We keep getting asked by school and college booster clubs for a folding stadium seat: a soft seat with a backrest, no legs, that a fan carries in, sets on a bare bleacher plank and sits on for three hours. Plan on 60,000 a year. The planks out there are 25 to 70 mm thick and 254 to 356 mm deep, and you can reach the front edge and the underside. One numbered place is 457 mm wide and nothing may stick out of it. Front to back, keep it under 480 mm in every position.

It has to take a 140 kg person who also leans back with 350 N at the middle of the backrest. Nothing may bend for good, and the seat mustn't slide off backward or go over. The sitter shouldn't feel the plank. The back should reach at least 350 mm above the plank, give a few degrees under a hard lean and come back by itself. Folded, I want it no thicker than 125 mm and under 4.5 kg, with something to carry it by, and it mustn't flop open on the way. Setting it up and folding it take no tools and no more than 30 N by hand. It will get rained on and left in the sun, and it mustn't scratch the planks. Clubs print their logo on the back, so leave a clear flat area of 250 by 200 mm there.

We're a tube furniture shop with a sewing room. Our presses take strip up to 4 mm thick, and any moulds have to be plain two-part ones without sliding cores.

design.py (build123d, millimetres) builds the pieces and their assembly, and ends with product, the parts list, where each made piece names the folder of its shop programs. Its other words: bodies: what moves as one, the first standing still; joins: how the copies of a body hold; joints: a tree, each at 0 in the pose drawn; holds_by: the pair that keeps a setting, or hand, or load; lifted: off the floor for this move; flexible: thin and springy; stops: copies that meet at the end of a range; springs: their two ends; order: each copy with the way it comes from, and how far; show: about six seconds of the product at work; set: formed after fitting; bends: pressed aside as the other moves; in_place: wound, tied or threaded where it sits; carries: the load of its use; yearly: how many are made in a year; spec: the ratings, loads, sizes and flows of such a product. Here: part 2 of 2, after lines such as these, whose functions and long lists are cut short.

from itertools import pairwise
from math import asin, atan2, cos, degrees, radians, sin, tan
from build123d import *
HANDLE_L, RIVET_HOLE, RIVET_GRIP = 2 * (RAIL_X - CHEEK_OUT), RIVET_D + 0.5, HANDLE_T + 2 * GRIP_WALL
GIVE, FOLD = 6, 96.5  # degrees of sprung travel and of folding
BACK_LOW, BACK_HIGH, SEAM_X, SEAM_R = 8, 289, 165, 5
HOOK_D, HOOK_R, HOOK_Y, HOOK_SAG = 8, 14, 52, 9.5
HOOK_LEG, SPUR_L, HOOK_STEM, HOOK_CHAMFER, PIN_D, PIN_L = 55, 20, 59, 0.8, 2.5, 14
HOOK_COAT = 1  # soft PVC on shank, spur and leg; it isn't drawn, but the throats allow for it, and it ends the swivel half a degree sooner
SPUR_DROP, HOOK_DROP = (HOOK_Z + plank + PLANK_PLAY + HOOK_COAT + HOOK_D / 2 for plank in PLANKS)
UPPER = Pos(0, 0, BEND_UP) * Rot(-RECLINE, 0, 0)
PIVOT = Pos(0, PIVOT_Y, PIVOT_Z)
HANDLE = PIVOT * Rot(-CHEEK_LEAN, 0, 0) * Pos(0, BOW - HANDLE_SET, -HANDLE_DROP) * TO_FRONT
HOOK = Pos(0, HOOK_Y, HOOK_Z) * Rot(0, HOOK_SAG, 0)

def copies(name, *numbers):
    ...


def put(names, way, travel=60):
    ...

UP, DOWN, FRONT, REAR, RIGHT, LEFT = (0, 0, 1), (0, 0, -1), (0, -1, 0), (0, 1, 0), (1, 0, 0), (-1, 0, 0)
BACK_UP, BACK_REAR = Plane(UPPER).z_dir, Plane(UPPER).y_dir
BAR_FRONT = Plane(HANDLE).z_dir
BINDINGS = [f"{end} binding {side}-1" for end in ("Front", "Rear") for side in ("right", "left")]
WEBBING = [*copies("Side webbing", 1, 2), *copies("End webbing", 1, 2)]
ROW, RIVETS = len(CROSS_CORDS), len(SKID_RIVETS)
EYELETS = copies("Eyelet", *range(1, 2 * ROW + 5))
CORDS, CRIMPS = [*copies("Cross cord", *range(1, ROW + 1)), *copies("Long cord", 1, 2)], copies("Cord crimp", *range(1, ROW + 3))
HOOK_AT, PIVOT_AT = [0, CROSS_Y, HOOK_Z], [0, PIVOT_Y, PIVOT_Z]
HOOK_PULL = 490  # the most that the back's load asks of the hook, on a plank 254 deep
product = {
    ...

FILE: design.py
    "order": [
        {"put": ["Cross bar-1"]},
        put(["Rail-1"], RIGHT),
        put(["Rear tube-1"], UP),
        put(["Rail-2"], LEFT),
        put(["Front rod-1", *copies("Support", 1, 2, 3, 4), *copies("Stop plate", 1, 2)], UP),
        put(copies("Seat tube", 1, 2), UP),
        put(copies("Cheek", 1, 3), RIGHT),
        put(copies("Cheek", 2, 4), LEFT),
        put(["Handle bar-1"], REAR),
        {"group": "hook", "steps": [{"put": ["Hook-1"]}, *[put([n], REAR) for n in ("Hook spur-1", "Hook collar-1", "Drag spring-1", "Drag washer-1")]]},
        put(["@hook"], FRONT, 130),
        put(["Drag washer-2"], REAR, 30),
        put(["Hook washer-1"], REAR, 30),
        put(["Hook pin-1"], -Plane(HOOK).z_dir, 30),
        put([*copies("Square plug", 1, 3), *copies("Round plug", 1, 3)], FRONT, 20),
        put([*copies("Square plug", 2, 4), *copies("Round plug", 2, 4)], REAR, 20),
        put(copies("Skid", 1, 2), DOWN),
        *[put(copies(name, *range(1, 2 * RIVETS + 1)), DOWN) for name in ("Skid spacer", "Skid rivet")],
        put(["Grip-1"], BAR_FRONT, 20),
        put(["Grip-2"], -BAR_FRONT, 20),
        put(copies("Rivet", 1, 2), BAR_FRONT, 20),
        # Webbing and bindings are sewn on and the grommets set while the seat lies flat on the bench; it is then wrapped round the frame
        {"group": "seat", "steps": [{"put": ["Seat canvas-1"]}, {"put": BINDINGS + WEBBING, "in_place": "wound"}]},
        {"put": ["@seat"], "in_place": "wound"},
        put(EYELETS, DOWN, 15),
        # Each cord is threaded through its two grommets, pulled until its ends lap, and crimped from below
        {"put": CORDS, "in_place": "threaded"},
        put(CRIMPS, DOWN, 15),
        *[step for n, out in ((1, 1), (2, -1)) for step in (
            {"group": f"upright {n}", "steps": [
                {"put": [f"Upright-{n}"]}, put([f"Rivet nut-{n}"], BACK_REAR), put([f"Spring-{n}"], FRONT),
                put([f"Top plug-{n}"], BACK_UP), put([f"Tail plug-{n}"], DOWN),
                put([f"Disc spring-{n}"], (out, 0, 0)), put([f"Pivot bush-{n}"], (out, 0, 0)),
                put([f"Disc spring-{n + 2}"], (-out, 0, 0)), put([f"Pivot bush-{n + 2}"], (-out, 0, 0)), put([f"Pivot sleeve-{n}"], RIGHT)]},
            put([f"@upright {n}"], REAR),  # the flanges are squeezed 0.5 a side as they enter between the cheeks
            put([f"Pivot washer-{n}"], (out, 0, 0)),
            put([f"Pivot bolt-{n}"], (out, 0, 0)),
            put([f"Pivot washer-{n + 2}"], (-out, 0, 0)),
            put([f"Pivot nut-{n}"], (-out, 0, 0)))],
        {"group": "back canvas", "steps": [{"put": ["Back canvas-1"]}, put(copies("Pocket top", 1, 2), BACK_UP)]},
        put(["@back canvas"], BACK_UP, 300),
        put(copies("Shoulder washer", 1, 2), BACK_REAR),
        put(copies("Back screw", 1, 2), BACK_REAR),
    ],
    "show": [
        {"move": {"fold": FOLD}, "seconds": 1.5},
        {"move": {"fold": 0}, "seconds": 1.5},
        {"move": {"swivel": 90 - HOOK_SAG}, "seconds": 1},
        {"move": {"fold": -GIVE}, "seconds": 0.6},
        {"move": {"fold": 0}, "seconds": 0.6},
        {"move": {"swivel": 0}, "seconds": 1},
    ],
    "carries": [{"on": ["Seat canvas-1"], "newtons": 1560}],

    "spec": {"size": [None, 406, None], "grams": 3900, "loads": [
        {"on": "Back canvas-1", "newtons": 400, "way": REAR, "at": (PIVOT * UPPER * Pos(0, 0, BACK_HIGH / 2)).position},
        {"on": "Grip-1", "newtons": 200, "way": -BAR_FRONT, "at": (HANDLE * Pos(0, 0, RIVET_GRIP / 2)).position},
        # The plank's lower edge pulls along the shank, on the spur or on the leg beyond the spur's end; lowered, the hook bends the cross bar
        {"on": "Hook spur-1", "newtons": HOOK_PULL, "way": Plane(HOOK).x_dir, "at": (HOOK * Pos(SPUR_DROP, HOOK_D / 2 + SPUR_L / 2)).position},
        {"on": "Hook-1", "newtons": HOOK_PULL, "way": Plane(HOOK).x_dir, "at": (HOOK * Pos(HOOK_DROP, HOOK_D / 2 + SPUR_L + HOOK_COAT)).position},
        {"on": "Cross bar-1", "newtons": HOOK_PULL, "way": DOWN, "at": HOOK_AT}]},
}
